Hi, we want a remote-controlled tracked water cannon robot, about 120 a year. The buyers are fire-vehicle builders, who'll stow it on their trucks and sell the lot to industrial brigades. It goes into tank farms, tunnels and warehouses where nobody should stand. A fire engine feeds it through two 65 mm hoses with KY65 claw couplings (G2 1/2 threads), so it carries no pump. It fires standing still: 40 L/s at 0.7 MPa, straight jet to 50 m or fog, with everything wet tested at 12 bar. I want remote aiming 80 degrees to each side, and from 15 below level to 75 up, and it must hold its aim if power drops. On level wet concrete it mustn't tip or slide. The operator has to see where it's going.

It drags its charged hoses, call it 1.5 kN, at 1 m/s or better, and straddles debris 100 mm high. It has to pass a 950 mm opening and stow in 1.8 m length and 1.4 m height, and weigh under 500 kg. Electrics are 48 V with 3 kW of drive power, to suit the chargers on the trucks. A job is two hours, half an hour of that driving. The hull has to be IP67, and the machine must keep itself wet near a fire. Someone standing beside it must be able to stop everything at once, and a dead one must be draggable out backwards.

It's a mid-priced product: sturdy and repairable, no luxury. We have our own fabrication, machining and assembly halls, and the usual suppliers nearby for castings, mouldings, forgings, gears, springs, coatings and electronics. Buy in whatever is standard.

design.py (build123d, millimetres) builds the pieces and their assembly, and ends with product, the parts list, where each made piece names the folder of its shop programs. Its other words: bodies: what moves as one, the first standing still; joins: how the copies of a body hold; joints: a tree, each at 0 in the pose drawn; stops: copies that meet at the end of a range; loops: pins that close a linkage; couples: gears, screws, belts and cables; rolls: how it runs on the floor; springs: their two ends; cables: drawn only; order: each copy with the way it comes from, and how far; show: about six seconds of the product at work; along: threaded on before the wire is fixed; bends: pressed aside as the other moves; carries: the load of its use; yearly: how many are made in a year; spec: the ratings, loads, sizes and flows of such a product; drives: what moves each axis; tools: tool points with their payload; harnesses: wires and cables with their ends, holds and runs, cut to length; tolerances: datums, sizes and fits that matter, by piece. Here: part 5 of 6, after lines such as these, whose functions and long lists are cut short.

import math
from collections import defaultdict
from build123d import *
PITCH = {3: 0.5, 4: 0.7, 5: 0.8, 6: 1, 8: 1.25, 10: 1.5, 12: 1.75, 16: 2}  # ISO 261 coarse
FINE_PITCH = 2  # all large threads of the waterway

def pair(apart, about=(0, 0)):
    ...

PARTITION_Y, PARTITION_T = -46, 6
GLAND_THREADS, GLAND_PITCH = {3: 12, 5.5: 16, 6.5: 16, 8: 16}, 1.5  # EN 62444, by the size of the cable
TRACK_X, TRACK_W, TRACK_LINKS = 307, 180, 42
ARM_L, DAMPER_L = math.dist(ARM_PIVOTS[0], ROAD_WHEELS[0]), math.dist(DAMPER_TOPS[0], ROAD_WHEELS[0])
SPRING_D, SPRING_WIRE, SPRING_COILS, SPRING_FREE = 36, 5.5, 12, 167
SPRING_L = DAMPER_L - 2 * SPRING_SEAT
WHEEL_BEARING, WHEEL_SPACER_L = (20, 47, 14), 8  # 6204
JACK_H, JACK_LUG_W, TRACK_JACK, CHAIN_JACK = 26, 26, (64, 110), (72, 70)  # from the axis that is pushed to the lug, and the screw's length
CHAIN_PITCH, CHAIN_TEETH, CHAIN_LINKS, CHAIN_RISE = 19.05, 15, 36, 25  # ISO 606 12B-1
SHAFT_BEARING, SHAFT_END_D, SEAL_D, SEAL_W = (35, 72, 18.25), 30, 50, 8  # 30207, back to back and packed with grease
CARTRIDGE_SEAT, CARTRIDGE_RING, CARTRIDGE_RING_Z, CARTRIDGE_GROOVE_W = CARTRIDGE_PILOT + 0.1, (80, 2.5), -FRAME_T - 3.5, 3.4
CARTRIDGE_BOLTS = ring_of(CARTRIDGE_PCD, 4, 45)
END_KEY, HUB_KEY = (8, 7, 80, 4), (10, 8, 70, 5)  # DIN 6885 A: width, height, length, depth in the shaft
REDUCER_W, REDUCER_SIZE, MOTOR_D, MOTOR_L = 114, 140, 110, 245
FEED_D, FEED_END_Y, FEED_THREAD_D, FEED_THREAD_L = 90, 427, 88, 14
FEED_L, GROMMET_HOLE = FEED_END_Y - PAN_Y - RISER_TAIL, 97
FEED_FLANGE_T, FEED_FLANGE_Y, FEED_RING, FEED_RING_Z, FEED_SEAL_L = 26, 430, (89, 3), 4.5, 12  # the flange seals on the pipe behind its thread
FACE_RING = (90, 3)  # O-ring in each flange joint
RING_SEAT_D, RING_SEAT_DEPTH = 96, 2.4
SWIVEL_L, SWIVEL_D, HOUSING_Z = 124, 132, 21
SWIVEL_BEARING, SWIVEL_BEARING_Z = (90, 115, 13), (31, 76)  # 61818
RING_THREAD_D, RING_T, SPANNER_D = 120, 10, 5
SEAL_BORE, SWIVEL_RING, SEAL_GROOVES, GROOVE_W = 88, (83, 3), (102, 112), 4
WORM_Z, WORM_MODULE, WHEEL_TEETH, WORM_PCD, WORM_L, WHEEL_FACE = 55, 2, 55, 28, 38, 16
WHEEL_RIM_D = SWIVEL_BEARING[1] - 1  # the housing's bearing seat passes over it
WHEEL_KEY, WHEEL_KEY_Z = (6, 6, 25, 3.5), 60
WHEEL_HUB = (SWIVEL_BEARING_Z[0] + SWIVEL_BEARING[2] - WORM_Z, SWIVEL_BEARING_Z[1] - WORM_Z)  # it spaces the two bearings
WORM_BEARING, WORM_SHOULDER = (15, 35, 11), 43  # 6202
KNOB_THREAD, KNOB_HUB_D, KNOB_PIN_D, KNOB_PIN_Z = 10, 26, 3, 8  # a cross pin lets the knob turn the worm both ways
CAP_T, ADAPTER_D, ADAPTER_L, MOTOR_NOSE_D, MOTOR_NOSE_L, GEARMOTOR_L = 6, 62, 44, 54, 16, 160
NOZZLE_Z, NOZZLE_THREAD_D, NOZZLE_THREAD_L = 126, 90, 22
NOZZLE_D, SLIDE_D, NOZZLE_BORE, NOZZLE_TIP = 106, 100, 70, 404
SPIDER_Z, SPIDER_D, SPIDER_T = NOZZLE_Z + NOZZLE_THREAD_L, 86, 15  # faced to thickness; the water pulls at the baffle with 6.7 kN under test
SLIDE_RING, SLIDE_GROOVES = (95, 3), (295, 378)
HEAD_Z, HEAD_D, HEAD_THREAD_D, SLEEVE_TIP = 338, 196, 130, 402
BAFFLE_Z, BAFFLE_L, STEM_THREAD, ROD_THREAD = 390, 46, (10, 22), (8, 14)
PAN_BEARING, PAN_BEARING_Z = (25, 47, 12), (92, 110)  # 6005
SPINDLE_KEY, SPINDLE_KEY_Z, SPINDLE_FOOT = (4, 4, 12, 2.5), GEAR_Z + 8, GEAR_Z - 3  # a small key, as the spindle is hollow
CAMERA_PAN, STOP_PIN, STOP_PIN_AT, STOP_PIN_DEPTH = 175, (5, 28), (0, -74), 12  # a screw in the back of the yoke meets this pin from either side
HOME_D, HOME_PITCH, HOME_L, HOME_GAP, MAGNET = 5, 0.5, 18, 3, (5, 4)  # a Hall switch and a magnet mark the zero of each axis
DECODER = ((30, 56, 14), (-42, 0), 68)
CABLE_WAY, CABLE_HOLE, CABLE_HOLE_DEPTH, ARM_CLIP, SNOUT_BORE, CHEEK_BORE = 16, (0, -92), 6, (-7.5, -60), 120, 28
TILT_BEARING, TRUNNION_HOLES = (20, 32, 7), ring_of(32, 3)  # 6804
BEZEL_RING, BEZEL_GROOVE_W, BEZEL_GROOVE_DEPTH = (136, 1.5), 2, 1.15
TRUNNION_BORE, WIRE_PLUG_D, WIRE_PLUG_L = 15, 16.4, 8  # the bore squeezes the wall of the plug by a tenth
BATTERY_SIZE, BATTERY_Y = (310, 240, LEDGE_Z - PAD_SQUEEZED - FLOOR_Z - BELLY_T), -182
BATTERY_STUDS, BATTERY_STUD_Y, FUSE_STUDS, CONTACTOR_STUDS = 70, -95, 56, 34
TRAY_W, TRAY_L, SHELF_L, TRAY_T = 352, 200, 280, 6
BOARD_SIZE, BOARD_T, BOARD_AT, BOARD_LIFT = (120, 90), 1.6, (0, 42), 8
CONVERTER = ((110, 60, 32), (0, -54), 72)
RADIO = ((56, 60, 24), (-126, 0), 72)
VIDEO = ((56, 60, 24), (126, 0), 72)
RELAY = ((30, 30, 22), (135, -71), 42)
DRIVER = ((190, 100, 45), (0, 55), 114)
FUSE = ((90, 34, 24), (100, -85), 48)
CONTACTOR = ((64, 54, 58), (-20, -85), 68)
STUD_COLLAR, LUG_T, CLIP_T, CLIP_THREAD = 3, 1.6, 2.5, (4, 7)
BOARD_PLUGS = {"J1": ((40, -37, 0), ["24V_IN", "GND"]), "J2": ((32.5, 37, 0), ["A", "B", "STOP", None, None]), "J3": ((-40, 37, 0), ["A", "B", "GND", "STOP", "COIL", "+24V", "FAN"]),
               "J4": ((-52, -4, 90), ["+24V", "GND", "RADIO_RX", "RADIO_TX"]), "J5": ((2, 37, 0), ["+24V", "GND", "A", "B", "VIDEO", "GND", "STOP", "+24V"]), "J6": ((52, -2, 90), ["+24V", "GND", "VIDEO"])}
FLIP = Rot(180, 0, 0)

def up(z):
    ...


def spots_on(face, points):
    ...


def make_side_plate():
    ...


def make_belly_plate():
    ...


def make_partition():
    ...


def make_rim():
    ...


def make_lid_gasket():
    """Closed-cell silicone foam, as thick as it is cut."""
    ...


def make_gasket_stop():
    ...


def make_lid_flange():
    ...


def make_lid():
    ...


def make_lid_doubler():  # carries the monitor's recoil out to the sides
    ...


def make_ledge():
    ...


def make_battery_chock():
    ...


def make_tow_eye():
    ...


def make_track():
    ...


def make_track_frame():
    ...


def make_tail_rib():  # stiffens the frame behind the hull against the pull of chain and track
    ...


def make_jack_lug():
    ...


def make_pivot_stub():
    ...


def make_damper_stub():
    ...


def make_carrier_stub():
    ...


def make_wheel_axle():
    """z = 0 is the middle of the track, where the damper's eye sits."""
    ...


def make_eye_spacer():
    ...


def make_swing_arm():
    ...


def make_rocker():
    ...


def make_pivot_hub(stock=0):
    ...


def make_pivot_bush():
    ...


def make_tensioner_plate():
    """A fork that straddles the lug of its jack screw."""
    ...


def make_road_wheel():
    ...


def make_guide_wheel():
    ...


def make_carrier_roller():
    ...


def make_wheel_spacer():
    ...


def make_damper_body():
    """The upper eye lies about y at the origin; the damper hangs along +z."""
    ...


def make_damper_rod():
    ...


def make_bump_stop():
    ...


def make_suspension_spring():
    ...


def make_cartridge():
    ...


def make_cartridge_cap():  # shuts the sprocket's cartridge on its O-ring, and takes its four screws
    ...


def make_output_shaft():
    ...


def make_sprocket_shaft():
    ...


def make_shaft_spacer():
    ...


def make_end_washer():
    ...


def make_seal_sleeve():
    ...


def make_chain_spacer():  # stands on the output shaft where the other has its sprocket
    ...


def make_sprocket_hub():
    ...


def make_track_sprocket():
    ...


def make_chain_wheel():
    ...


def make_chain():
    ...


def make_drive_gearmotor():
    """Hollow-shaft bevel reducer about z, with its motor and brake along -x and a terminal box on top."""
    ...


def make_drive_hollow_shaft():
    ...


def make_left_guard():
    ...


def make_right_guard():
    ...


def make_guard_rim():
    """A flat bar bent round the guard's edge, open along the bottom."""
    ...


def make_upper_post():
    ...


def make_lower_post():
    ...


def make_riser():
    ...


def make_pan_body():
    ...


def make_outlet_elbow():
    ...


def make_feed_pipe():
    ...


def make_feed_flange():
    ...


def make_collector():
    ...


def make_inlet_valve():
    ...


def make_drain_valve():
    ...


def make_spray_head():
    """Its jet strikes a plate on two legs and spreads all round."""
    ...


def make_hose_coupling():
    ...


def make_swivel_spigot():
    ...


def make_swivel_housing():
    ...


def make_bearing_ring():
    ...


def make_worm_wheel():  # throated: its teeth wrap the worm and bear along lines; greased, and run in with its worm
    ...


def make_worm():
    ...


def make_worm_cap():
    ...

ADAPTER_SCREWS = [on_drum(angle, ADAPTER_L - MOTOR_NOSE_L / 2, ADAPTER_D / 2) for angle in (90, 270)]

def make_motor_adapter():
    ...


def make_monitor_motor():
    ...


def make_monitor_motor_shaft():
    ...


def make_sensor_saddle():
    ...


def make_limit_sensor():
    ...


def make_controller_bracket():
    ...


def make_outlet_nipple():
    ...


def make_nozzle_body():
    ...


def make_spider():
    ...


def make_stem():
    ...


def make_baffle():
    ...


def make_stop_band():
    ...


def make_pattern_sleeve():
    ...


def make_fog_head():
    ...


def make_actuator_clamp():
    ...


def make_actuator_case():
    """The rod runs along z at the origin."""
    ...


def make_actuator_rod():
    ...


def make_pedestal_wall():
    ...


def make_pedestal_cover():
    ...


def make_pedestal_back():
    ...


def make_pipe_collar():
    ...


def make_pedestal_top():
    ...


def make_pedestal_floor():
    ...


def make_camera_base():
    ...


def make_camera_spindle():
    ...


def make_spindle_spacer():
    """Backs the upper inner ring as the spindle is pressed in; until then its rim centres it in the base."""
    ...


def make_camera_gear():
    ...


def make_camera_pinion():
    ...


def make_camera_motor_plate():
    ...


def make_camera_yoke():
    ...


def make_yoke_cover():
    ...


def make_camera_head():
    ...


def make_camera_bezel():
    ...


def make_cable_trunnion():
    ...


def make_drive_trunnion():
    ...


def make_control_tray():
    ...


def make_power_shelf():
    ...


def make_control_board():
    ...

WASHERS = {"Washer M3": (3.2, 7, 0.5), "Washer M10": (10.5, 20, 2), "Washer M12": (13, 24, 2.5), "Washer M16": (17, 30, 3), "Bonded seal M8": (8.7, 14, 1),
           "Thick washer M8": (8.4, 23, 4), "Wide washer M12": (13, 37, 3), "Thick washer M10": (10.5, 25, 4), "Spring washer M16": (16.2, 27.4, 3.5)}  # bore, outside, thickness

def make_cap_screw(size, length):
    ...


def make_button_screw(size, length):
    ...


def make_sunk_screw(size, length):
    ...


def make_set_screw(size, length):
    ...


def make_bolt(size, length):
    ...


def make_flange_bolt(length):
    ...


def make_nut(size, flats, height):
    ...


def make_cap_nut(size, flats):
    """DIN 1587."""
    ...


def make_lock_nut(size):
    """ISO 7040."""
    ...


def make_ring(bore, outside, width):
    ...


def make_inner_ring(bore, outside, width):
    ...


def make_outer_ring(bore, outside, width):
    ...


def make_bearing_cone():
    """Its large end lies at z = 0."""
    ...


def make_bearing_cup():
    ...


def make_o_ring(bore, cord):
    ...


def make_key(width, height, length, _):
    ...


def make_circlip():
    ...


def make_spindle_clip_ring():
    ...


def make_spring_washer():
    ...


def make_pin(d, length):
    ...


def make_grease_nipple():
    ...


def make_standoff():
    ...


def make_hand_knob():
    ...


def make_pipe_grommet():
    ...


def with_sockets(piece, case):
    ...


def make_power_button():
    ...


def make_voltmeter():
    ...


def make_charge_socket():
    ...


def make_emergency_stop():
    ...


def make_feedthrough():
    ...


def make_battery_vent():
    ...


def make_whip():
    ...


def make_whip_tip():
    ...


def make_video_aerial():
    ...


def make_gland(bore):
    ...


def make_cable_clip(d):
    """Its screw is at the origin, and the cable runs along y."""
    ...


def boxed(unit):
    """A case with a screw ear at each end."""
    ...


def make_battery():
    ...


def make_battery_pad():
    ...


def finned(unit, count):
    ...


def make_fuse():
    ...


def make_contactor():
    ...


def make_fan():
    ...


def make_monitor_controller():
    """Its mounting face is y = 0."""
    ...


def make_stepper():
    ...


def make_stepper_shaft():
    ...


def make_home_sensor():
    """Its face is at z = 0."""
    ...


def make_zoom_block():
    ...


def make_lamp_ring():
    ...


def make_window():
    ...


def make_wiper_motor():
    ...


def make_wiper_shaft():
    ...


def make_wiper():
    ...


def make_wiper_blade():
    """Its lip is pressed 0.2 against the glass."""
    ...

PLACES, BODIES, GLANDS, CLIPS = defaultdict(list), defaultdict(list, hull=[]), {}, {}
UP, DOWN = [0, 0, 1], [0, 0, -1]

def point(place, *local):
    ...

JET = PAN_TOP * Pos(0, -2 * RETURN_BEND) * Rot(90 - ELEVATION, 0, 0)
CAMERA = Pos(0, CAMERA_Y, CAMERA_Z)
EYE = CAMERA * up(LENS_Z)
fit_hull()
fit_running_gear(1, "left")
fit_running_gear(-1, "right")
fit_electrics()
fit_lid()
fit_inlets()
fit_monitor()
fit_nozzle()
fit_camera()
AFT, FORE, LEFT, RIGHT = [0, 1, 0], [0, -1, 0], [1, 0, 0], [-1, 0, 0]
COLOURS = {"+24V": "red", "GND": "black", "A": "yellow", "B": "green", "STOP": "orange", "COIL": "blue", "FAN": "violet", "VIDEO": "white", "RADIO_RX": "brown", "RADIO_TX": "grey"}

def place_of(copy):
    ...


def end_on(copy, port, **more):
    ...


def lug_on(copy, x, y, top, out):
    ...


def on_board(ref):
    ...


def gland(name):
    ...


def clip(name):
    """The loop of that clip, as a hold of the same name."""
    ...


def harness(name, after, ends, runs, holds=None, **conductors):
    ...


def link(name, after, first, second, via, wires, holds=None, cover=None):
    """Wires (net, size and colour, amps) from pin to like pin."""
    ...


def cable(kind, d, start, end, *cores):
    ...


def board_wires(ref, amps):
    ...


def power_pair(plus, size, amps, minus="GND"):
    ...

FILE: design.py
def wire_hull():
    last, heavy = "Control board-1", "16 mm2 silicone "
    plus, minus = (lug_on("Battery-1", s * BATTERY_STUDS / 2, BATTERY_STUD_Y - BATTERY_Y, BATTERY_SIZE[2], [s, 0, 0]) for s in (1, -1))
    fuse_in, fuse_out = (lug_on("Fuse-1", s * FUSE_STUDS / 2, 0, FUSE[0][2], out) for s, out in ((1, FORE), (-1, RIGHT)))
    switch_in, switch_out = (lug_on("Contactor-1", s * CONTACTOR_STUDS / 2, 0, CONTACTOR[0][2], out) for s, out in ((1, LEFT), (-1, AFT)))
    link("Battery plus", last, plus, fuse_in, ["gland"], [("BATTERY", heavy + "red", 72)], gland("plus"))
    link("Fuse link", last, fuse_out, switch_in, [], [("FUSED", heavy + "red", 72)])
    link("Driver plus", last, switch_out, end_on("Motor driver-1", "plus"), [], [("DRIVE", heavy + "red", 72)])
    link("Battery minus", last, minus, end_on("Motor driver-1", "minus"), ["gland", "minus"], [("GND", heavy + "black", 72)], gland("minus") | clip("minus"))
    for k, (hand, s) in enumerate((("left", 1), ("right", -1)), 1):
        motor = f"Drive gearmotor-{k}"
        link(f"Phases, {hand}", last, end_on("Motor driver-1", hand + " phases"), end_on(motor, hand + " phases"), [[s * 70, 310, 322], [s * 112, 335, 290]],
             [(f"{hand} {phase}", "6 mm2 silicone " + colour, 36) for phase, colour in zip("UVW", ("yellow", "green", "blue"))], cover="braid")
        signals = zip(("5V", "0V", "hall A", "hall B", "hall C", "encoder", "brake plus", "brake minus"), ("red", "black", "yellow", "green", "blue", "white", "brown", "grey"))
        link(f"Feedback, {hand}", last, end_on("Motor driver-1", hand + " feedback", keyed="by its length"), end_on(motor, hand + " feedback"), [[s * 40, 330, 330], [s * 110, 380, 305], [s * 155, 340, 288]],
             [(f"{hand} {net}", "AWG22 " + colour, 0.5 if "brake" in net else 0.05) for net, colour in signals], cover="braid")
    link("Charging", last, end_on("Charge socket-1", "pins"), end_on("Battery-1", "charge"), [], power_pair("CHARGE", "2.5 mm2 silicone", 15))
    harness("Panel", last, {"battery": end_on("Battery-1", "panel"), "button": end_on("Power button-1", "pins"), "meter": end_on("Voltmeter-1", "pins")}, [["battery", "button"], ["battery", "meter"]],
            wires=[[net, f"battery.{pin}", to, "AWG24 " + colour, 0.05] for pin, (net, to, colour) in enumerate((
                ("WAKE", "button.1", "white"), ("WAKE_RETURN", "button.2", "grey"), ("READY", "button.3", "green"), ("GND", "button.4", "black"), ("SENSE", "meter.1", "red"), ("GND", "meter.2", "black")), 1)])
    link("Auxiliary feed", last, end_on("Battery-1", "auxiliary"), end_on("Converter-1", "in"), [], power_pair("AUX", "AWG16 silicone", 6))
    link("Board feed", last, on_board("J1"), end_on("Converter-1", "board"), [[62, -225, 345], [80, -245, 335]], power_pair("24V_IN", "AWG22", 1.5))
    link("Radio", last, on_board("J4"), end_on("Command radio-1", "data"), [[-75, -160, 345]], board_wires("J4", 0.1), cover="twisted")
    link("Video link", last, on_board("J6"), end_on("Video transmitter-1", "data"), [[75, -160, 345]], board_wires("J6", 0.2), cover="twisted")
    for name, unit, aerial, s in (("whip", "Command radio-1", "Whip-1", -1), ("video", "Video transmitter-1", "Video aerial-1", 1)):
        harness(f"Aerial lead, {name}", last, {"a": end_on(unit, "aerial"), "b": end_on(aerial, "foot", fitted_in_place=True)}, [["a", "gland", name, [s * 168, 220, 320], [s * 168, 320, 335], "b"]], gland(name) | clip(name),
                cables=[cable("RG316 double-screened coax", 3, "a", "b")])
    targets = ("driver.1", "driver.2", "driver.3", "coil.1", "coil.2", "fan.1", "fan.2")
    harness("Controls", last, {"board": {**on_board("J3"), "fitted_in_place": True}, "driver": end_on("Motor driver-1", "bus"), "coil": end_on("Contactor-1", "coil"), "fan": end_on("Fan-1", "motor")},
            [{"via": ["board", "gland", "fork"], "cover": "braid"}, ["fork", "coil"], ["fork", "fan"], {"via": ["fork", "driver"], "cover": "twisted"}],
            {**gland("controls"), "fork": {"at": [-85, 60, 385], "along": AFT}},
            wires=[[net, f"board.{pin}", to, "AWG22 " + COLOURS[net], 0.2] for pin, (net, to) in enumerate(zip(BOARD_PLUGS["J3"][1], targets), 1)])
    link("Camera feed", last, {**on_board("J5"), "fitted_in_place": True}, end_on("Camera feedthrough-1", "inside"), ["gland", [25, 110, 400], [70, 215, 385]], board_wires("J5", 0.6), gland("camera"), "braid")
    harness("Monitor feed", last, {"power": end_on("Converter-1", "monitor"), "relay": end_on("Stop relay-1", "leads"), "board": on_board("J2"), "lid": end_on("Monitor feedthrough-1", "inside")},
            [["power", [104, -288, 332], [120, -290, 356], "relay"], ["relay", [122, -272, 356], [92, -258, 325], "monitor feed", "fork"], {"via": ["board", [52, -150, 345], "fork"], "cover": "twisted"},
             {"via": ["fork", [60, -85, 335], [45, -72, 360], "lid"], "cover": "braid"}],
            {**clip("monitor feed"), "fork": {"at": [80, -125, 325], "along": AFT}},
            wires=[["24V_POWER", "power.1", "relay.1", "1.5 mm2 red", 7.5], ["MONITOR", "relay.2", "lid.1", "1.5 mm2 red", 7.5], ["GND", "power.2", "relay.4", "1.5 mm2 black", 7.5], ["GND", "relay.4", "lid.2", "1.5 mm2 black", 7.5],
                   ["STOP", "board.3", "relay.3", "AWG22 orange", 0.07], ["A", "board.1", "lid.3", "AWG22 yellow", 0.05], ["B", "board.2", "lid.4", "AWG22 green", 0.05]])


def wire_monitor():
    box, last = "Monitor controller-1", "@sleeve"

    def motor_cable(name):
        return cable("2x0.5 robot cable", 5, name, name + " end", (name + " plus", "brown", 3), (name + " minus", "blue", 3))

    def encoder_motor_cable(name, amps):
        return cable("5x0.34 robot cable", 5.5, name, name + " end", (name + " plus", "brown", amps), (name + " minus", "blue", amps), ("SENSORS", "white", 0.02), ("GND", "grey", 0.02), (name + " pulses", "black", 0.01))

    def sensor_cable(name):
        return cable("3x0.14 grey sensor cable", 4, name, name + " end", ("SENSORS", "brown", 0.02), ("GND", "blue", 0.02), (name, "black", 0.01))

    def ends(units):
        return {**{name: end_on(box, name, keyed="by its label") for name in units}, **{name + " end": end_on(copy, "cable") for name, copy in units.items()}}

    harness("Monitor supply", last, {"a": end_on("Monitor feedthrough-1", "outside"), "b": end_on(box, "supply")}, [["a", [100, -80, 545], [196, -50, 555], [258, -30, 625], [240, -17, 695], "b"]],
            cables=[cable("4x1 robot cable", 7, "a", "b", ("MONITOR", "brown", 7.5), ("GND", "blue", 7.5), ("A", "white", 0.05), ("B", "black", 0.05))])
    harness("Pan motor", last, ends({"pan motor": "Pan motor-1"}), [["pan motor", "pan motor end"]], cables=[encoder_motor_cable("pan motor", 3)])
    harness("Tilt motor", last, ends({"tilt motor": "Tilt motor-1"}), [["tilt motor", [-145, -110, 690], "tilt motor end"]], cables=[encoder_motor_cable("tilt motor", 3.5)])
    units = {"tilt limit 1": "Limit sensor-3", "tilt limit 2": "Limit sensor-4"}
    harness("Tilt limits", last, ends(units), [*[[name, [-170, -110, 720], "outer clip"] for name in units],
                                               ["outer clip", [-200, -330, 675], [-215, -385, 720], "tilt limit 1 end"], ["outer clip", [-210, -325, 680], [-235, -385, 735], "tilt limit 2 end"]],
            clip("outer clip"), cables=[sensor_cable(name) for name in units])
    units = {"pan limit 1": "Limit sensor-1", "pan limit 2": "Limit sensor-2", "nozzle": "Actuator case-1"}
    harness("Pan limits and nozzle", last, ends(units), [*[[name, [-135, -100, 740], [-112, -180, 700], "inner clip"] for name in units], ["inner clip", [-90, -300, 678], [-45, -285, 698], "pan limit 1 end"], ["inner clip", [-88, -308, 678], [-15, -285, 702], "pan limit 2 end"],
                                                         ["inner clip", [-85, -320, 670], [-6, -345, 662], [39, -385, 690], [22, -425, 758], point(JET, -42, -56, 125), "nozzle clip", point(JET, 50, -85, 178), point(JET, 78, -98, 212), "nozzle end"]],
            clip("inner clip") | clip("nozzle clip"),
            cables=[sensor_cable("pan limit 1"), sensor_cable("pan limit 2"), motor_cable("nozzle")])


def wire_camera():
    fine, decoder = "AWG28 PTFE ", "Camera decoder-1"
    windings = list(zip(("A+", "A-", "B+", "B-"), ("red", "blue", "green", "black")))
    home = list(zip(("5V", "0V", "home"), ("orange", "brown", "violet")))

    def axis_wires(axis, first):
        """To the stepper and its home sensor, from that pin of the decoder on."""
        cores = [(net, f"{end}.{pin}", colour, amps) for end, nets, amps in (("motor", windings, 0.4), ("home", home, 0.01)) for pin, (net, colour) in enumerate(nets, 1)]
        return [[f"{axis} {net}", f"decoder.{pin}", to, fine + colour, amps] for pin, (net, to, colour, amps) in enumerate(cores, first)]

    harness("Camera riser", "@pedestal", {"lid": end_on("Camera feedthrough-1", "outside"), "decoder": end_on(decoder, "in"), "left": end_on("Emergency stop-1", "contact"), "right": end_on("Emergency stop-2", "contact")},
            [{"via": ["lid", "fork", point(CAMERA, 10, -60, -100), point(CAMERA, -35, -40, -30), "decoder"], "cover": "braid"}, ["fork", point(CAMERA, 50, 0, -80), "left"], ["fork", point(CAMERA, 0, -15, -80), "right"]], {"fork": {"at": point(CAMERA, 66, -12, -118), "along": [-0.7, -0.4, 0.6]}},
            wires=[*[[net, f"lid.{pin}", f"decoder.{pin}", size, amps] for pin, (net, size, amps) in enumerate(board_wires("J5", 0.6)[:6], 1)],
                   ["+24V", "lid.8", "left.1", "AWG22 red", 0.6], ["STOP_LINK", "left.2", "right.1", "AWG22 white", 0.6],
                   ["STOP", "right.2", "lid.7", "AWG22 orange", 0.25], ["STOP", "right.2", "decoder.7", "AWG22 orange", 0.35]])
    harness("Camera pan motor", decoder, {"decoder": end_on(decoder, "pan"), "motor": end_on("Stepper-1", "windings"), "home": end_on("Home sensor-1", "cable")},
            [{"via": ["decoder", point(CAMERA, -10, 35, 25), "motor"], "cover": "twisted"}, {"via": ["decoder", point(CAMERA, -15, 22, 12), point(CAMERA, 14, -8, 14), "home"], "cover": "twisted"}], wires=axis_wires("pan", 1))
    link("Lamps", "Zoom block-1", end_on("Zoom block-1", "lamps"), end_on("Lamp ring-1", "pads"), [], power_pair("LAMPS", fine, 0.2), cover="twisted")
    link("Wiper motor", "Zoom block-1", end_on("Zoom block-1", "wiper"), end_on("Wiper motor-1", "leads"), [], [*power_pair("WIPER_5V", fine, 0.3), ("WIPER_ANGLE", fine + "white", 0.01)], cover="twisted")
    block = [("+24V", "red", 0.5), ("GND", "black", 0.5), ("ZOOM_TX", "yellow", 0.01), ("ZOOM_RX", "green", 0.01), ("VIDEO", "white", 0.02), ("GND", "grey", 0.02)]
    harness("Camera head", "Cable trunnion-1", {"decoder": end_on(decoder, "head", fitted_in_place=True), "motor": end_on("Stepper-2", "windings"), "home": end_on("Home sensor-2", "cable"),
                                                "block": end_on("Zoom block-1", "in", after="Zoom block-1")},
            [["decoder", point(CAMERA, -20, 0, 15), point(CAMERA, 0, 0, 50), point(CAMERA, 0, 0, 120), point(EYE, -20, 0, -132), point(EYE, -60, 0, -115), point(EYE, -80, 0, CABLE_HOLE[1]), "arm",
              point(EYE, -93, 0, -22), point(EYE, -88, 0, 0), point(EYE, -62, 0, 0), point(EYE, -42, 25, 0), point(EYE, 10, 55, -10), point(EYE, 39, 35, 5), "tie"],
             ["tie", "motor"], ["tie", point(EYE, 25, 50, 50), point(EYE, -15, 62, 5), point(EYE, -32, 20, -45), "home"], ["tie", point(EYE, 20, 35, 55), point(EYE, 0, 45, 20), "block"]],
            {**clip("arm"), "tie": {"tie": "Stepper-2", "at": point(place_of("Stepper-2"), 15, 38, -14), "along": UP}},
            wires=[*[[net, f"decoder.{pin}", f"block.{pin}", fine + colour, amps] for pin, (net, colour, amps) in enumerate(block, 1)], *axis_wires("tilt", len(block) + 1)])


wire_hull()
wire_monitor()
wire_camera()


if __name__ == "__main__":
    def placed(piece, shape):
        return [place * shape for place in PLACES[piece]]

    assembly = Compound(children=[
        *placed("Belly plate", make_belly_plate()),  # Belly plate
        *placed("Side plate", make_side_plate()),  # Side plate
        *placed("Partition", make_partition()),  # Partition
        *placed("Rim", make_rim()),  # Rim
        *placed("Ledge", make_ledge()),  # Ledge
        *placed("Tow eye", make_tow_eye()),  # Tow eye
        *placed("Lid", make_lid()),  # Lid
        *placed("Lid flange", make_lid_flange()),  # Lid flange
        *placed("Lid doubler", make_lid_doubler()),  # Lid doubler
        *placed("Lid gasket", make_lid_gasket()),  # Lid gasket
        *placed("Gasket stop", make_gasket_stop()),  # Gasket stop
        *placed("Battery chock", make_battery_chock()),  # Battery chock
        *placed("Track frame", make_track_frame()),  # Track frame
        *placed("Tail rib", make_tail_rib()),  # Tail rib
        *placed("Jack lug", make_jack_lug()),  # Jack lug
        *placed("Pivot stub", make_pivot_stub()),  # Pivot stub
        *placed("Damper stub", make_damper_stub()),  # Damper stub
        *placed("Carrier stub", make_carrier_stub()),  # Carrier stub
        *placed("Tensioner plate", make_tensioner_plate()),  # Tensioner plate
        *placed("Pivot hub", make_pivot_hub()),  # Pivot hub
        *placed("End washer", make_end_washer()),  # End washer
        *placed("Swing arm", make_swing_arm()),  # Swing arm
        *placed("Rocker", make_rocker()),  # Rocker
        *placed("Wheel axle", make_wheel_axle()),  # Wheel axle
        *placed("Eye spacer", make_eye_spacer()),  # Eye spacer
        *placed("Pivot bush", make_pivot_bush()),  # Pivot bush
        *placed("Road wheel", make_road_wheel()),  # Road wheel
        *placed("Guide wheel", make_guide_wheel()),  # Guide wheel
        *placed("Carrier roller", make_carrier_roller()),  # Carrier roller
        *placed("Wheel spacer", make_wheel_spacer()),  # Wheel spacer
        *placed("Cartridge", make_cartridge()),  # Cartridge
        *placed("Cartridge cap", make_cartridge_cap()),  # Cartridge cap
        *placed("Output shaft", make_output_shaft()),  # Output shaft
        *placed("Sprocket shaft", make_sprocket_shaft()),  # Sprocket shaft
        *placed("Shaft spacer", make_shaft_spacer()),  # Shaft spacer
        *placed("Seal sleeve", make_seal_sleeve()),  # Seal sleeve
        *placed("Chain spacer", make_chain_spacer()),  # Chain spacer
        *placed("Sprocket hub", make_sprocket_hub()),  # Sprocket hub
        *placed("Track sprocket", make_track_sprocket()),  # Track sprocket
        *placed("Left guard", make_left_guard()),  # Left guard
        *placed("Right guard", make_right_guard()),  # Right guard
        *placed("Guard rim", make_guard_rim()),  # Guard rim
        *placed("Upper post", make_upper_post()),  # Upper post
        *placed("Lower post", make_lower_post()),  # Lower post
        *placed("Control tray", make_control_tray()),  # Control tray
        *placed("Power shelf", make_power_shelf()),  # Power shelf
        *placed("Control board", make_control_board()),  # Control board
        *placed("Pedestal wall", make_pedestal_wall()),  # Pedestal wall
        *placed("Pedestal floor", make_pedestal_floor()),  # Pedestal floor
        *placed("Pedestal top", make_pedestal_top()),  # Pedestal top
        *placed("Pedestal back", make_pedestal_back()),  # Pedestal back
        *placed("Pedestal cover", make_pedestal_cover()),  # Pedestal cover
        *placed("Pipe collar", make_pipe_collar()),  # Pipe collar
        *placed("Riser", make_riser()),  # Riser
        *placed("Feed pipe", make_feed_pipe()),  # Feed pipe
        *placed("Feed flange", make_feed_flange()),  # Feed flange
        *placed("Collector", make_collector()),  # Collector
        *placed("Swivel spigot", make_swivel_spigot()),  # Swivel spigot
        *placed("Swivel housing", make_swivel_housing()),  # Swivel housing
        *placed("Bearing ring", make_bearing_ring()),  # Bearing ring
        *placed("Worm wheel", make_worm_wheel()),  # Worm wheel
        *placed("Worm", make_worm()),  # Worm
        *placed("Worm cap", make_worm_cap()),  # Worm cap
        *placed("Motor adapter", make_motor_adapter()),  # Motor adapter
        *placed("Sensor saddle", make_sensor_saddle()),  # Sensor saddle
        *placed("Pan body", make_pan_body()),  # Pan body
        *placed("Controller bracket", make_controller_bracket()),  # Controller bracket
        *placed("Outlet elbow", make_outlet_elbow()),  # Outlet elbow
        *placed("Outlet nipple", make_outlet_nipple()),  # Outlet nipple
        *placed("Nozzle body", make_nozzle_body()),  # Nozzle body
        *placed("Spider", make_spider()),  # Spider
        *placed("Stem", make_stem()),  # Stem
        *placed("Baffle", make_baffle()),  # Baffle
        *placed("Stop band", make_stop_band()),  # Stop band
        *placed("Pattern sleeve", make_pattern_sleeve()),  # Pattern sleeve
        *placed("Fog head", make_fog_head()),  # Fog head
        *placed("Actuator clamp", make_actuator_clamp()),  # Actuator clamp
        *placed("Camera base", make_camera_base()),  # Camera base
        *placed("Camera spindle", make_camera_spindle()),  # Camera spindle
        *placed("Spindle spacer", make_spindle_spacer()),  # Spindle spacer
        *placed("Camera gear", make_camera_gear()),  # Camera gear
        *placed("Camera pinion", make_camera_pinion()),  # Camera pinion
        *placed("Camera motor plate", make_camera_motor_plate()),  # Camera motor plate
        *placed("Camera yoke", make_camera_yoke()),  # Camera yoke
        *placed("Yoke cover", make_yoke_cover()),  # Yoke cover
        *placed("Camera head", make_camera_head()),  # Camera head
        *placed("Camera bezel", make_camera_bezel()),  # Camera bezel
        *placed("Drive trunnion", make_drive_trunnion()),  # Drive trunnion
        *placed("Cable trunnion", make_cable_trunnion()),  # Cable trunnion
        *placed("Screw M3x6", make_cap_screw(3, 6)),  # Screw M3x6
        *placed("Screw M3x8", make_cap_screw(3, 8)),  # Screw M3x8
        *placed("Screw M3x10", make_cap_screw(3, 10)),  # Screw M3x10
        *placed("Screw M4x8", make_cap_screw(4, 8)),  # Screw M4x8
        *placed("Screw M4x14", make_cap_screw(4, 14)),  # Screw M4x14
        *placed("Screw M4x30", make_cap_screw(4, 30)),  # Screw M4x30
        *placed("Screw M6x8", make_cap_screw(6, 8)),  # Screw M6x8
        *placed("Screw M6x12", make_cap_screw(6, 12)),  # Screw M6x12
        *placed("Screw M6x14", make_cap_screw(6, 14)),  # Screw M6x14
        *placed("Screw M6x20", make_cap_screw(6, 20)),  # Screw M6x20
        *placed("Screw M6x25", make_cap_screw(6, 25)),  # Screw M6x25
        *placed("Screw M8x16", make_cap_screw(8, 16)),  # Screw M8x16
        *placed("Screw M8x20", make_cap_screw(8, 20)),  # Screw M8x20
        *placed("Screw M10x30", make_cap_screw(10, 30)),  # Screw M10x30
        *placed("Screw M10x40", make_cap_screw(10, 40)),  # Screw M10x40
        *placed("Screw M10x45", make_cap_screw(10, 45)),  # Screw M10x45
        *placed("Screw M10x65", make_cap_screw(10, 65)),  # Screw M10x65
        *placed("Screw M12x70", make_cap_screw(12, 70)),  # Screw M12x70
        *placed("Screw M12x80", make_cap_screw(12, 80)),  # Screw M12x80
        *placed("Button screw M4x10", make_button_screw(4, 10)),  # Button screw M4x10
        *placed("Button screw M6x6", make_button_screw(6, 6)),  # Button screw M6x6
        *placed("Button screw M6x12", make_button_screw(6, 12)),  # Button screw M6x12
        *placed("Set screw M4x5", make_set_screw(4, 5)),  # Set screw M4x5
        *placed("Set screw M6x8", make_set_screw(6, 8)),  # Set screw M6x8
        *placed("Set screw M8x20", make_set_screw(8, 20)),  # Set screw M8x20
        *placed("Bolt M8x10", make_bolt(8, 10)),  # Bolt M8x10
        *placed("Bolt M12x35", make_bolt(12, 35)),  # Bolt M12x35

        *placed("Bolt M12x70", make_bolt(12, CHAIN_JACK[1])),  # Bolt M12x70
        *placed("Bolt M12x110", make_bolt(12, TRACK_JACK[1])),  # Bolt M12x110
        *placed("Bolt M16x50", make_bolt(16, 50)),  # Bolt M16x50
        *placed("Sunk screw M6x16", make_sunk_screw(6, 16)),  # Sunk screw M6x16
        *placed("Sunk screw M4x12", make_sunk_screw(4, 12)),  # Sunk screw M4x12
        *placed("Seal screw M3x8", make_cap_screw(3, 8)),  # Seal screw M3x8
        *placed("Lock nut M12", make_lock_nut(12)),  # Lock nut M12
        *placed("Cap nut M8", make_cap_nut(8, 13)),  # Cap nut M8
        *placed("Cap nut M12", make_cap_nut(12, 18)),  # Cap nut M12
        *placed("Cap nut M16", make_cap_nut(16, 24)),  # Cap nut M16
        *placed("Washer M3", make_ring(*WASHERS["Washer M3"])),  # Washer M3
        *placed("Washer M10", make_ring(*WASHERS["Washer M10"])),  # Washer M10
        *placed("Washer M12", make_ring(*WASHERS["Washer M12"])),  # Washer M12
        *placed("Washer M16", make_ring(*WASHERS["Washer M16"])),  # Washer M16
        *placed("Thick washer M8", make_ring(*WASHERS["Thick washer M8"])),  # Thick washer M8
        *placed("Wide washer M12", make_ring(*WASHERS["Wide washer M12"])),  # Wide washer M12
        *placed("Thick washer M10", make_ring(*WASHERS["Thick washer M10"])),  # Thick washer M10
        *placed("Spring washer M16", make_spring_washer()),  # Spring washer M16
        *placed("Bonded seal M8", make_ring(*WASHERS["Bonded seal M8"])),  # Bonded seal M8
        *placed("Flange bolt", make_flange_bolt(20)),  # Flange bolt
        *placed("Long flange bolt", make_flange_bolt(25)),  # Long flange bolt
        *placed("Knob pin", make_ring(1.8, KNOB_PIN_D, KNOB_HUB_D)),  # Knob pin
        *placed("Stop pin", make_pin(*STOP_PIN)),  # Stop pin
        *placed("Grease nipple", make_grease_nipple()),  # Grease nipple
        *placed("End key", make_key(*END_KEY)),  # End key
        *placed("Hub key", make_key(*HUB_KEY)),  # Hub key
        *placed("Wheel key", make_key(*WHEEL_KEY)),  # Wheel key
        *placed("Spindle key", make_key(*SPINDLE_KEY)),  # Spindle key
        *placed("Circlip", make_circlip()),  # Circlip
        *placed("Spindle circlip", make_spindle_clip_ring()),  # Spindle circlip
        *placed("Wheel bearing inner ring", make_inner_ring(*WHEEL_BEARING)),  # Wheel bearing inner ring
        *placed("Wheel bearing outer ring", make_outer_ring(*WHEEL_BEARING)),  # Wheel bearing outer ring
        *placed("Worm bearing inner ring", make_inner_ring(*WORM_BEARING)),  # Worm bearing inner ring
        *placed("Worm bearing outer ring", make_outer_ring(*WORM_BEARING)),  # Worm bearing outer ring
        *placed("Camera pan bearing inner ring", make_inner_ring(*PAN_BEARING)),  # Camera pan bearing inner ring
        *placed("Camera pan bearing outer ring", make_outer_ring(*PAN_BEARING)),  # Camera pan bearing outer ring
        *placed("Camera tilt bearing inner ring", make_inner_ring(*TILT_BEARING)),  # Camera tilt bearing inner ring
        *placed("Camera tilt bearing outer ring", make_outer_ring(*TILT_BEARING)),  # Camera tilt bearing outer ring
        *placed("Shaft bearing inner ring", make_bearing_cone()),  # Shaft bearing inner ring
        *placed("Shaft bearing outer ring", make_bearing_cup()),  # Shaft bearing outer ring
        *placed("Swivel bearing inner ring", make_inner_ring(*SWIVEL_BEARING)),  # Swivel bearing inner ring
        *placed("Swivel bearing outer ring", make_outer_ring(*SWIVEL_BEARING)),  # Swivel bearing outer ring
        *placed("Flange O-ring", make_o_ring(*FACE_RING)),  # Flange O-ring
        *placed("Swivel O-ring", make_o_ring(*SWIVEL_RING)),  # Swivel O-ring
        *placed("Sleeve O-ring", make_o_ring(*SLIDE_RING)),  # Sleeve O-ring
        *placed("Feed O-ring", make_o_ring(*FEED_RING)),  # Feed O-ring
        *placed("Cartridge O-ring", make_o_ring(*CARTRIDGE_RING)),  # Cartridge O-ring
        *placed("Bezel O-ring", make_o_ring(*BEZEL_RING)),  # Bezel O-ring
        *placed("Shaft seal", make_ring(SEAL_D, SHAFT_BEARING[1], SEAL_W)),  # Shaft seal
        *placed("Pipe grommet", make_pipe_grommet()),  # Pipe grommet
        *placed("Track", make_track()),  # Track
        *placed("Chain", make_chain()),  # Chain
        *placed("Chain wheel", make_chain_wheel()),  # Chain wheel
        *placed("Suspension spring", make_suspension_spring()),  # Suspension spring
        *placed("Damper body", make_damper_body()),  # Damper body
        *placed("Damper rod", make_damper_rod()),  # Damper rod
        *placed("Bump stop", make_bump_stop()),  # Bump stop
        *placed("Drive gearmotor", make_drive_gearmotor()),  # Drive gearmotor
        *placed("Drive hollow shaft", make_drive_hollow_shaft()),  # Drive hollow shaft
        *placed("Battery", with_sockets("Battery", make_battery())),  # Battery
        *placed("Battery pad", make_battery_pad()),  # Battery pad
        *placed("Gland 3 mm", make_gland(3)),  # Gland 3 mm
        *placed("Gland 5.5 mm", make_gland(5.5)),  # Gland 5.5 mm
        *placed("Gland 6.5 mm", make_gland(6.5)),  # Gland 6.5 mm
        *placed("Gland 8 mm", make_gland(8)),  # Gland 8 mm
        *placed("Converter", with_sockets("Converter", finned(CONVERTER, 9))),  # Converter
        *placed("Command radio", with_sockets("Command radio", boxed(RADIO))),  # Command radio
        *placed("Video transmitter", with_sockets("Video transmitter", boxed(VIDEO))),  # Video transmitter
        *placed("Motor driver", with_sockets("Motor driver", finned(DRIVER, 16))),  # Motor driver
        *placed("Fuse", make_fuse()),  # Fuse
        *placed("Stop relay", boxed(RELAY)),  # Stop relay
        *placed("Contactor", make_contactor()),  # Contactor
        *placed("Fan", make_fan()),  # Fan
        *placed("Standoff", make_standoff()),  # Standoff
        *placed("Cable clip 3 mm", make_cable_clip(3)),  # Cable clip 3 mm
        *placed("Cable clip 4 mm", make_cable_clip(4)),  # Cable clip 4 mm
        *placed("Cable clip 5 mm", make_cable_clip(5)),  # Cable clip 5 mm
        *placed("Cable clip 6.5 mm", make_cable_clip(6.5)),  # Cable clip 6.5 mm
        *placed("Cable clip 8 mm", make_cable_clip(8)),  # Cable clip 8 mm
        *placed("Cable clip 9.5 mm", make_cable_clip(9.5)),  # Cable clip 9.5 mm
        *placed("Nut M8", make_nut(8, 13, 6.8)),  # Nut M8
        *placed("Nut M12", make_nut(12, 18, 10.8)),  # Nut M12
        *placed("Panel nut M16", make_nut(16, 21, 4)),  # Panel nut M16
        *placed("Panel nut M19", make_nut(19, 24, 4)),  # Panel nut M19
        *placed("Panel nut M22", make_nut(22, 27, 4)),  # Panel nut M22
        *placed("Panel nut M24", make_nut(24, 29, 4)),  # Panel nut M24
        *placed("Power button", make_power_button()),  # Power button
        *placed("Voltmeter", make_voltmeter()),  # Voltmeter
        *placed("Charge socket", make_charge_socket()),  # Charge socket
        *placed("Battery vent", make_battery_vent()),  # Battery vent
        *placed("Emergency stop", make_emergency_stop()),  # Emergency stop
        *placed("Camera feedthrough", with_sockets("Camera feedthrough", make_feedthrough())),  # Camera feedthrough
        *placed("Monitor feedthrough", with_sockets("Monitor feedthrough", make_feedthrough())),  # Monitor feedthrough
        *placed("Whip", with_sockets("Whip", make_whip())),  # Whip
        *placed("Whip tip", make_whip_tip()),  # Whip tip
        *placed("Video aerial", with_sockets("Video aerial", make_video_aerial())),  # Video aerial
        *placed("Inlet valve", make_inlet_valve()),  # Inlet valve
        *placed("Hose coupling", make_hose_coupling()),  # Hose coupling
        *placed("Drain valve", make_drain_valve()),  # Drain valve
        *placed("Spray head", make_spray_head()),  # Spray head
        *placed("Hand knob", make_hand_knob()),  # Hand knob
        *placed("Pan motor", make_monitor_motor()),  # Pan motor
        *placed("Pan motor shaft", make_monitor_motor_shaft()),  # Pan motor shaft
        *placed("Tilt motor", make_monitor_motor()),  # Tilt motor
        *placed("Tilt motor shaft", make_monitor_motor_shaft()),  # Tilt motor shaft
        *placed("Limit sensor", make_limit_sensor()),  # Limit sensor
        *placed("Monitor controller", with_sockets("Monitor controller", make_monitor_controller())),  # Monitor controller
        *placed("Actuator case", make_actuator_case()),  # Actuator case
        *placed("Actuator rod", make_actuator_rod()),  # Actuator rod
        *placed("Stepper", make_stepper()),  # Stepper
        *placed("Stepper shaft", make_stepper_shaft()),  # Stepper shaft
        *placed("Home sensor", make_home_sensor()),  # Home sensor
        *placed("Home magnet", make_pin(*MAGNET)),  # Home magnet
        *placed("Camera decoder", with_sockets("Camera decoder", boxed(DECODER))),  # Camera decoder
        *placed("Zoom block", with_sockets("Zoom block", make_zoom_block())),  # Zoom block
        *placed("Lamp ring", make_lamp_ring()),  # Lamp ring
        *placed("Wire plug", make_ring(4, WIRE_PLUG_D, WIRE_PLUG_L)),  # Wire plug
        *placed("Window", make_window()),  # Window
        *placed("Wiper motor", make_wiper_motor()),  # Wiper motor
        *placed("Wiper shaft", make_wiper_shaft()),  # Wiper shaft
        *placed("Wiper", make_wiper()),  # Wiper
        *placed("Wiper blade", make_wiper_blade()),  # Wiper blade
    ])


# ======== The product

S235, S355, SHAFT_STEEL, STAINLESS, FREE_STAINLESS = "mild steel S235", "structural steel S355", "alloy steel 42CrMo4", "stainless steel 304", "stainless steel 303"
ALLOY, SHEET_ALLOY, CAST, BRONZE = "aluminium 6061-T6", "aluminium 5052-H32", "aluminium A356", "phosphor bronze"
HULL_PAINT, RED, GUARD_PAINT, BLACK, ANODISED = "#aaa29a paint", "#d22a18 paint", "#dc4420 paint", "black paint", "#1a1a1c anodised aluminium"
GEARMOTOR = "brushless gear motor 48 V 1.5 kW 3000 rpm with encoder and 8 N m spring brake, hollow-shaft bevel gearbox 25:1"
PAN_MOTOR = "planetary gear motor 60 mm, 24 V, 220 rpm, 2.5 N m, with Hall pulse encoder, IP67"
TILT_MOTOR = "planetary gear motor 60 mm, 24 V, 92 rpm, 6 N m, with Hall pulse encoder, IP67"
PATTERN_ACTUATOR = "electric linear actuator 24 V, 1000 N, 6 mm/s, stroke 25, IP67"
STEPPER = "stepper motor with worm gearbox 50:1, 24 V, 1.5 N m"
WIPER_MOTOR = "sealed micro servo 5 V with position feedback, 0.1 N m, 0.2 N m at stall"  # the zoom block swings it to and fro and parks it
DAMPER = f"coil-over shock absorber with bump stop, {DAMPER_L:.0f} between bushed eyes, spring 27 N/mm, free length {SPRING_FREE}, fitted {SPRING_L:.0f}"
WIPER = "camera wiper arm with blade, 80 mm"
WHIP = "whip aerial 433 MHz with IP67 bulkhead base"
WHEEL_BORE_R = SWIVEL_BEARING[0] / 2
WHEEL_TOLERANCES = {  # the hub's faces set the throat level with the worm
    "datums": [[-WHEEL_BORE_R - 2, 0, WHEEL_HUB[1]], [-WHEEL_BORE_R, 0, 0]],
    "features": [{"at": [-WHEEL_BORE_R - 2, 0, WHEEL_HUB[0]], "place": 0.05}, {"at": [4 - WHEEL_RIM_D / 2, 0, WHEEL_FACE / 2], "place": 0.05}],
}


def male(d, start, end, pitch=None):
    return {"male": True, "d": d, "pitch": pitch or PITCH[d], "from": [0, 0, start], "to": [0, 0, end]}


def female(d, start, end, pitch=None):
    return {**male(d, start, end, pitch), "male": False}


def tapped(face, points, d, depth, pitch=None):
    return [{"male": False, "d": d, "pitch": pitch or PITCH[d], "from": point(spot), "to": point(spot, 0, 0, -depth)} for spot in spots_on(face, points)]


def stud_threads(top, apart, y=0):
    return [{**thread, "male": True} for thread in tapped(up(top + STUD_COLLAR) * FLIP, pair(apart, (0, -y)), 8, 11)]


def made(folder, material, finish, **more):
    return {"folder": folder, "material": material, "finish": finish, **more}


def bought(name, material, finish, grams, *threads):
    return {"bought": name, "material": material, "finish": finish, "grams": grams, **({"threads": list(threads)} if threads else {})}


MOTOR_THREADS = [thread for screw in ADAPTER_SCREWS for thread in tapped(up(-ADAPTER_L) * screw * up(-4), [(0, 0)], 4, 10)]
NOZZLE_MOUTH = point(JET, NOZZLE_BORE / 2 - 2, 0, BAFFLE_Z)

product = {
    "name": "Tracked firefighting water cannon robot",
    "yearly": 120,
    "pieces": {
        "Belly plate": made("belly_plate", S235, HULL_PAINT),
        "Side plate": made("side_plate", S235, HULL_PAINT),
        "Partition": made("partition", S235, HULL_PAINT),
        "Rim": made("rim", S235, HULL_PAINT),
        "Ledge": made("ledge", S235, HULL_PAINT),
        "Tow eye": made("tow_eye", S355, HULL_PAINT),
        "Lid": made("lid", S235, HULL_PAINT),
        "Lid flange": made("lid_flange", S235, HULL_PAINT),
        "Lid doubler": made("lid_doubler", S235, HULL_PAINT),
        "Lid gasket": made("lid_gasket", "foam", "black rubber"),
        "Gasket stop": made("gasket_stop", STAINLESS, "stainless steel"),
        "Battery chock": made("battery_chock", S235, HULL_PAINT),
        "Track frame": made("track_frame", S355, BLACK),
        "Tail rib": made("tail_rib", S355, BLACK),
        "Jack lug": made("jack_lug", S355, BLACK),
        "Pivot stub": made("pivot_stub", S355, BLACK),
        "Damper stub": made("damper_stub", S355, BLACK),
        "Carrier stub": made("carrier_stub", S355, BLACK),
        "Tensioner plate": made("tensioner_plate", S355, BLACK),
        "Pivot hub": made("pivot_hub", S355, BLACK),
        "End washer": made("end_washer", SHAFT_STEEL, "zinc steel"),
        "Swing arm": made("swing_arm", S355, BLACK),
        "Rocker": made("rocker", S355, BLACK),
        "Wheel axle": made("wheel_axle", S355, BLACK),
        "Eye spacer": made("eye_spacer", S235, "zinc steel"),
        "Pivot bush": made("pivot_bush", BRONZE, "bronze"),
        "Road wheel": made("road_wheel", ALLOY, ANODISED),
        "Guide wheel": made("guide_wheel", ALLOY, ANODISED),
        "Carrier roller": made("carrier_roller", ALLOY, ANODISED),
        "Wheel spacer": made("wheel_spacer", S235, "zinc steel"),
        "Cartridge": made("cartridge", ALLOY, ANODISED),
        "Cartridge cap": made("cartridge_cap", ALLOY, ANODISED),
        "Output shaft": made("output_shaft", SHAFT_STEEL, "blackened steel"),
        "Sprocket shaft": made("sprocket_shaft", SHAFT_STEEL, "blackened steel"),
        "Shaft spacer": made("shaft_spacer", S235, "zinc steel"),
        "Seal sleeve": made("seal_sleeve", STAINLESS, "stainless steel"),
        "Chain spacer": made("chain_spacer", S235, "zinc steel"),
        "Sprocket hub": made("sprocket_hub", S355, BLACK),
        "Track sprocket": made("track_sprocket", S355, BLACK),
        "Left guard": made("left_guard", S235, GUARD_PAINT),
        "Right guard": made("right_guard", S235, GUARD_PAINT),
        "Guard rim": made("guard_rim", S235, GUARD_PAINT),
        "Upper post": made("upper_post", S355, "zinc steel"),
        "Lower post": made("lower_post", S355, "zinc steel"),
        "Control tray": made("control_tray", SHEET_ALLOY, "aluminium"),
        "Power shelf": made("power_shelf", SHEET_ALLOY, "aluminium"),
        "Control board": made("control_board", "FR4", "green plastic"),
        "Pedestal wall": made("pedestal_wall", S235, RED),
        "Pedestal floor": made("pedestal_floor", S235, RED),
        "Pedestal top": made("pedestal_top", S235, RED),
        "Pedestal back": made("pedestal_back", S235, RED),
        "Pedestal cover": made("pedestal_cover", S235, RED),
        "Pipe collar": made("pipe_collar", S235, RED),
        "Riser": made("riser", CAST, RED),
        "Feed pipe": made("feed_pipe", ALLOY, RED, threads=[male(FEED_THREAD_D, FEED_L - FEED_THREAD_L + 4, FEED_L, FINE_PITCH)]),
        "Feed flange": made("feed_flange", ALLOY, RED, threads=[female(FEED_THREAD_D, 8, FEED_FLANGE_T - RING_SEAT_DEPTH, FINE_PITCH)]),
        "Collector": made("collector", CAST, RED),
        "Swivel spigot": made("swivel_spigot", ALLOY, RED),
        "Swivel housing": made("swivel_housing", CAST, RED, threads=[female(RING_THREAD_D, HOUSING_Z, SWIVEL_BEARING_Z[0] - 1, FINE_PITCH)]),
        "Bearing ring": made("bearing_ring", ALLOY, "aluminium", threads=[male(RING_THREAD_D, 3, SWIVEL_BEARING_Z[0] - HOUSING_Z, FINE_PITCH)]),
        "Worm wheel": made("worm_wheel", BRONZE, "bronze"),
        "Worm": made("worm", "stainless steel 420", "stainless steel"),
        "Worm cap": made("worm_cap", ALLOY, RED),
        "Motor adapter": made("motor_adapter", ALLOY, ANODISED),
        "Sensor saddle": made("sensor_saddle", ALLOY, ANODISED),
        "Pan body": made("pan_body", CAST, RED),
        "Controller bracket": made("controller_bracket", S235, RED),
        "Outlet elbow": made("outlet_elbow", CAST, RED),
        "Outlet nipple": made("outlet_nipple", ALLOY, RED, threads=[male(NOZZLE_THREAD_D, NOZZLE_Z + GROOVE_W, SPIDER_Z, FINE_PITCH)]),
        "Nozzle body": made("nozzle_body", ALLOY, ANODISED, threads=[female(NOZZLE_THREAD_D, NOZZLE_Z + GROOVE_W, SPIDER_Z - 2, FINE_PITCH)]),
        "Spider": made("spider", STAINLESS, "stainless steel"),
        "Stem": made("stem", FREE_STAINLESS, "stainless steel"),
        "Baffle": made("baffle", ALLOY, ANODISED),
        "Stop band": made("stop_band", ALLOY, "aluminium"),
        "Pattern sleeve": made("pattern_sleeve", ALLOY, ANODISED, threads=[male(HEAD_THREAD_D, HEAD_Z + 4, HEAD_Z + 22, FINE_PITCH)]),
        "Fog head": made("fog_head", ALLOY, ANODISED, threads=[female(HEAD_THREAD_D, HEAD_Z, HEAD_Z + 22, FINE_PITCH)]),
        "Actuator clamp": made("actuator_clamp", ALLOY, ANODISED),
        "Camera base": made("camera_base", ALLOY, RED),
        "Camera spindle": made("camera_spindle", ALLOY, "aluminium"),
        "Spindle spacer": made("spindle_spacer", ALLOY, "aluminium"),
        "Camera gear": made("camera_gear", "brass C360", "brass"),
        "Camera pinion": made("camera_pinion", FREE_STAINLESS, "stainless steel"),
        "Camera motor plate": made("camera_motor_plate", SHEET_ALLOY, "aluminium"),
        "Camera yoke": made("camera_yoke", CAST, RED),
        "Yoke cover": made("yoke_cover", CAST, RED),
        "Camera head": made("camera_head", CAST, RED),
        "Camera bezel": made("camera_bezel", ALLOY, RED),
        "Drive trunnion": made("drive_trunnion", FREE_STAINLESS, "stainless steel"),
        "Cable trunnion": made("cable_trunnion", FREE_STAINLESS, "stainless steel"),
        "Screw M3x6": {"bought": "ISO4762 M3x6", "finish": "stainless steel"},
        "Screw M3x8": {"bought": "ISO4762 M3x8", "finish": "stainless steel"},
        "Screw M3x10": {"bought": "ISO4762 M3x10", "finish": "stainless steel"},
        "Screw M4x8": {"bought": "ISO4762 M4x8", "finish": "stainless steel"},
        "Screw M4x14": {"bought": "ISO4762 M4x14", "finish": "stainless steel"},
        "Screw M4x30": {"bought": "ISO4762 M4x30", "finish": "stainless steel"},
        "Screw M6x8": {"bought": "ISO4762 M6x8", "finish": "stainless steel"},
        "Screw M6x12": {"bought": "ISO4762 M6x12", "finish": "stainless steel"},
        "Screw M6x14": {"bought": "ISO4762 M6x14", "finish": "stainless steel"},
        "Screw M6x20": {"bought": "ISO4762 M6x20", "finish": "stainless steel"},
        "Screw M6x25": {"bought": "ISO4762 M6x25", "finish": "stainless steel"},
        "Screw M8x16": {"bought": "ISO4762 M8x16", "finish": "stainless steel"},
        "Screw M8x20": {"bought": "ISO4762 M8x20", "finish": "stainless steel"},
        "Screw M10x30": {"bought": "ISO4762 M10x30", "finish": "stainless steel"},
        "Screw M10x40": {"bought": "ISO4762 M10x40", "finish": "stainless steel"},
        "Screw M10x45": {"bought": "ISO4762 M10x45", "finish": "stainless steel"},
        "Screw M10x65": {"bought": "ISO4762 M10x65", "finish": "stainless steel"},
        "Screw M12x70": {"bought": "ISO4762 M12x70", "finish": "zinc steel"},
        "Screw M12x80": {"bought": "ISO4762 M12x80", "finish": "zinc steel"},
        "Button screw M4x10": {"bought": "ISO7380 M4x10", "finish": "stainless steel"},
        "Button screw M6x6": {"bought": "ISO7380 M6x6", "finish": "brass"},
        "Button screw M6x12": {"bought": "ISO7380 M6x12", "finish": "blackened steel"},
        "Set screw M4x5": {"bought": "ISO4026 M4x5", "finish": "stainless steel"},
        "Set screw M6x8": {"bought": "ISO4026 M6x8", "finish": "stainless steel"},
        "Set screw M8x20": {"bought": "ISO4026 M8x20", "finish": "stainless steel"},
        "Bolt M8x10": {"bought": "ISO4017 M8x10", "finish": "stainless steel"},
        "Bolt M12x35": {"bought": "ISO4017 M12x35", "finish": "stainless steel"},
        "Bolt M12x70": {"bought": "ISO4017 M12x70", "finish": "stainless steel"},
        "Bolt M12x110": {"bought": "ISO4017 M12x110", "finish": "stainless steel"},
        "Bolt M16x50": {"bought": "ISO4017 M16x50", "finish": "stainless steel"},
        "Sunk screw M6x16": {"bought": "ISO10642 M6x16", "finish": "stainless steel"},
        "Sunk screw M4x12": {"bought": "ISO10642 M4x12", "finish": "stainless steel"},
        "Seal screw M3x8": bought("socket cap screw M3 x 8, self-sealing under its head", "stainless steel", "stainless steel", 0.8, male(3, 0, -8)),
        "Lock nut M12": {"bought": "ISO7040 M12", "finish": "stainless steel"},
        "Cap nut M8": {"bought": "DIN1587 M8", "finish": "steel"},
        "Cap nut M12": {"bought": "DIN1587 M12", "finish": "steel"},
        "Cap nut M16": {"bought": "DIN1587 M16", "finish": "steel"},
        "Washer M3": {"bought": "ISO7089 M3", "finish": "stainless steel"},
        "Washer M10": {"bought": "ISO7089 M10", "finish": "stainless steel"},
        "Washer M12": {"bought": "ISO7089 M12", "finish": "stainless steel"},
        "Washer M16": {"bought": "ISO7089 M16", "finish": "stainless steel"},
        "Thick washer M8": bought("clamping washer DIN 6340 8.4 x 23 x 4", "stainless steel", "stainless steel", 11),
        "Wide washer M12": bought("wide washer DIN 9021 13 x 37 x 3", "stainless steel", "stainless steel", 22),
        "Thick washer M10": bought("thick washer DIN 7349 10.5 x 25 x 4", "stainless steel", "stainless steel", 13),
        "Spring washer M16": bought("spring lock washer DIN 127 B 16, pressed flat", "stainless steel", "stainless steel", 10),
        "Bonded seal M8": bought("bonded seal M8, 8.7 x 14 x 1, nitrile, 400 bar", "steel", "zinc steel", 0.6),
        "Flange bolt": bought("flange bolt DIN 6921 M12 x 20, 8.8", "steel", "zinc steel", 42, male(12, 0, -20)),
        "Long flange bolt": bought("flange bolt DIN 6921 M12 x 25, 8.8", "steel", "zinc steel", 46, male(12, 0, -25)),
        "Knob pin": bought("slotted spring pin ISO 8752 3 x 26, heavy duty", "stainless steel", "stainless steel", 0.9),
        "Stop pin": bought("dowel pin ISO 8734 %d m6 x %d" % STOP_PIN, "stainless steel", "stainless steel", 4.3),
        "Grease nipple": bought("grease nipple DIN 71412 A M6 x 1", "steel", "zinc steel", 3, male(6, 0, -5.5)),
        "End key": bought("parallel key DIN6885 A %d x %d x %d" % END_KEY[:3], "steel C45", "steel", 34),
        "Hub key": bought("parallel key DIN6885 A %d x %d x %d" % HUB_KEY[:3], "steel C45", "steel", 43),
        "Wheel key": bought("parallel key DIN6885 A %d x %d x %d" % WHEEL_KEY[:3], "steel C45", "steel", 7),
        "Spindle key": bought("parallel key DIN6885 A %d x %d x %d" % SPINDLE_KEY[:3], "steel C45", "steel", 1.4),
        "Circlip": bought("shaft circlip DIN 471 90 x 3, groove 86.5 x 3.15", "spring steel", "blackened steel", 45),
        "Spindle circlip": bought("shaft circlip DIN 471 25 x 1.2, groove 23.9 x 1.3", "spring steel", "blackened steel", 1.838),
        "Wheel bearing inner ring": {"bought": "BEARING 6204"},
        "Wheel bearing outer ring": {"bought": "BEARING 6204"},
        "Worm bearing inner ring": {"bought": "BEARING 6202"},
        "Worm bearing outer ring": {"bought": "BEARING 6202"},
        "Camera pan bearing inner ring": {"bought": "BEARING 6005"},
        "Camera pan bearing outer ring": {"bought": "BEARING 6005"},
        "Camera tilt bearing inner ring": {"bought": "BEARING 6804"},
        "Camera tilt bearing outer ring": {"bought": "BEARING 6804"},
        "Shaft bearing inner ring": bought("tapered roller bearing 30207, 35 x 72 x 18.25, C0 56 kN", "bearing steel", "ground steel", 130),
        "Shaft bearing outer ring": bought("tapered roller bearing 30207, 35 x 72 x 18.25, C0 56 kN", "bearing steel", "ground steel", 200),
        "Swivel bearing inner ring": bought("thin section ball bearing 61818-2RS, 90 x 115 x 13", "bearing steel", "ground steel", 110),
        "Swivel bearing outer ring": bought("thin section ball bearing 61818-2RS, 90 x 115 x 13", "bearing steel", "ground steel", 170),
        "Flange O-ring": {"bought": "ORING %gx%g" % FACE_RING, "material": "rubber EPDM"},
        "Swivel O-ring": {"bought": "ORING %gx%g" % SWIVEL_RING, "material": "rubber EPDM"},
        "Sleeve O-ring": {"bought": "ORING %gx%g" % SLIDE_RING, "material": "rubber EPDM"},
        "Feed O-ring": {"bought": "ORING %gx%g" % FEED_RING, "material": "rubber EPDM"},
        "Cartridge O-ring": {"bought": "ORING %gx%g" % CARTRIDGE_RING, "material": "rubber NBR"},
        "Bezel O-ring": {"bought": "ORING %gx%g" % BEZEL_RING, "material": "rubber EPDM"},
        "Shaft seal": bought("double-lip oil seal TC 50 x 72 x 8, NBR", "rubber", "black rubber", 36),
        "Pipe grommet": bought("pipe grommet for 90 mm tube", "rubber EPDM", "black rubber", 25),
        "Track": bought("rubber track belt 180 x 60 x %d, steel cores and cords" % TRACK_LINKS, "rubber", "black rubber", 18000),
        "Chain": bought("roller chain 12B-1, simplex, %d pitches" % CHAIN_LINKS, "steel", "grey steel", 860),
        "Chain wheel": bought("hubbed chain wheel for 12B-1, z15, induction hardened, bored 35 H7 with two keyways", "steel C45", "steel", 1110),
        "Suspension spring": bought(DAMPER, "spring steel", BLACK, 180),
        "Damper body": bought(DAMPER, "steel", BLACK, 300),
        "Damper rod": bought(DAMPER, "steel", "chrome", 160),
        "Bump stop": bought(DAMPER, "rubber", "black rubber", 7),
        "Drive gearmotor": bought(GEARMOTOR, "aluminium", "dark grey paint", 20000, *tapped(up(REDUCER_W / 2), CARTRIDGE_BOLTS, 10, 22), *tapped(FLIP * up(REDUCER_W / 2), CARTRIDGE_BOLTS, 10, 22)),
        "Drive hollow shaft": bought(GEARMOTOR, "steel", "steel", 1000),
        "Battery": bought("lithium battery 48 V 60 Ah with management board, protection, thermistor, and fused charge, panel and 15 A auxiliary sockets", "steel", "#27508c paint", 27000, *stud_threads(BATTERY_SIZE[2], BATTERY_STUDS, BATTERY_STUD_Y - BATTERY_Y)),
        "Battery pad": bought("self-adhesive foam pad 40 x 170 x 6", "foam", "black rubber", 8),
        "Gland 3 mm": bought("nickel-plated gland M12 x 1.5, IP68, tightened on 3 mm", "brass", "nickel", 14, male(GLAND_THREADS[3], 0, -PARTITION_T, GLAND_PITCH)),
        "Gland 5.5 mm": bought("nickel-plated gland M16 x 1.5, IP68, tightened on 5.5 mm", "brass", "nickel", 25, male(GLAND_THREADS[5.5], 0, -PARTITION_T, GLAND_PITCH)),
        "Gland 6.5 mm": bought("nickel-plated gland M16 x 1.5, IP68, tightened on 6.5 mm", "brass", "nickel", 25, male(GLAND_THREADS[6.5], 0, -PARTITION_T, GLAND_PITCH)),
        "Gland 8 mm": bought("nickel-plated gland M16 x 1.5, IP68, tightened on 8 mm", "brass", "nickel", 25, male(GLAND_THREADS[8], 0, -PARTITION_T, GLAND_PITCH)),
        "Converter": bought("DC converter 48 V to 24 V, 300 W, outlets limited to 8 A and 3 A", "aluminium", "aluminium", 400),
        "Command radio": bought("data radio 433 MHz, 24 V, 1 W", "aluminium", "black paint", 90),
        "Video transmitter": bought("video transmitter 1.4 GHz, 24 V, 5 W", "aluminium", "aluminium", 100),
        "Motor driver": bought("dual brushless motor driver 48 V, 2 x 40 A, 2 x 90 A peak, with brake outputs and RS-485", "aluminium", "black paint", 1300),
        "Fuse": bought("bolt-down fuse 80 A 58 V in its holder", "PBT", "black plastic", 120, *stud_threads(FUSE[0][2], FUSE_STUDS)),
        "Stop relay": bought("sealed power relay with leads, 1 NO 24 V 20 A, coil 24 V 1.6 W with suppressor", "PBT", "black plastic", 45),
        "Contactor": bought("DC contactor 150 A with precharge, coil 24 V 4 W", "PBT", "grey plastic", 450, *stud_threads(CONTACTOR[0][2], CONTACTOR_STUDS)),
        "Fan": bought("fan 24 V 2 W, 60 x 60 x 25", "PBT", "black plastic", 60),
        "Standoff": bought("hexagon standoff M3 x 8, male and female", "brass", "brass", 2, male(3, 0, 0.5 - TRAY_T), female(3, BOARD_LIFT, BOARD_LIFT - 6)),
        "Cable clip 3 mm": bought("PVC-dipped steel cable clip 3 mm, M4", "steel", "black plastic", 1.9),
        "Cable clip 4 mm": bought("PVC-dipped steel cable clip 4 mm, M4", "steel", "black plastic", 2.2),
        "Cable clip 5 mm": bought("PVC-dipped steel cable clip 5 mm, M4", "steel", "black plastic", 2.5),
        "Cable clip 6.5 mm": bought("PVC-dipped steel cable clip 6.5 mm, M4", "steel", "black plastic", 3.0),
        "Cable clip 8 mm": bought("PVC-dipped steel cable clip 8 mm, M4", "steel", "black plastic", 3.4),
        "Cable clip 9.5 mm": bought("PVC-dipped steel cable clip 9.5 mm, M4", "steel", "black plastic", 3.9),
        "Nut M8": {"bought": "ISO4032 M8", "finish": "stainless steel"},
        "Nut M12": {"bought": "ISO4032 M12", "finish": "stainless steel"},
        "Panel nut M16": bought("panel nut M16 x 1", "brass", "nickel", 6, female(16, 0, 4, 1)),
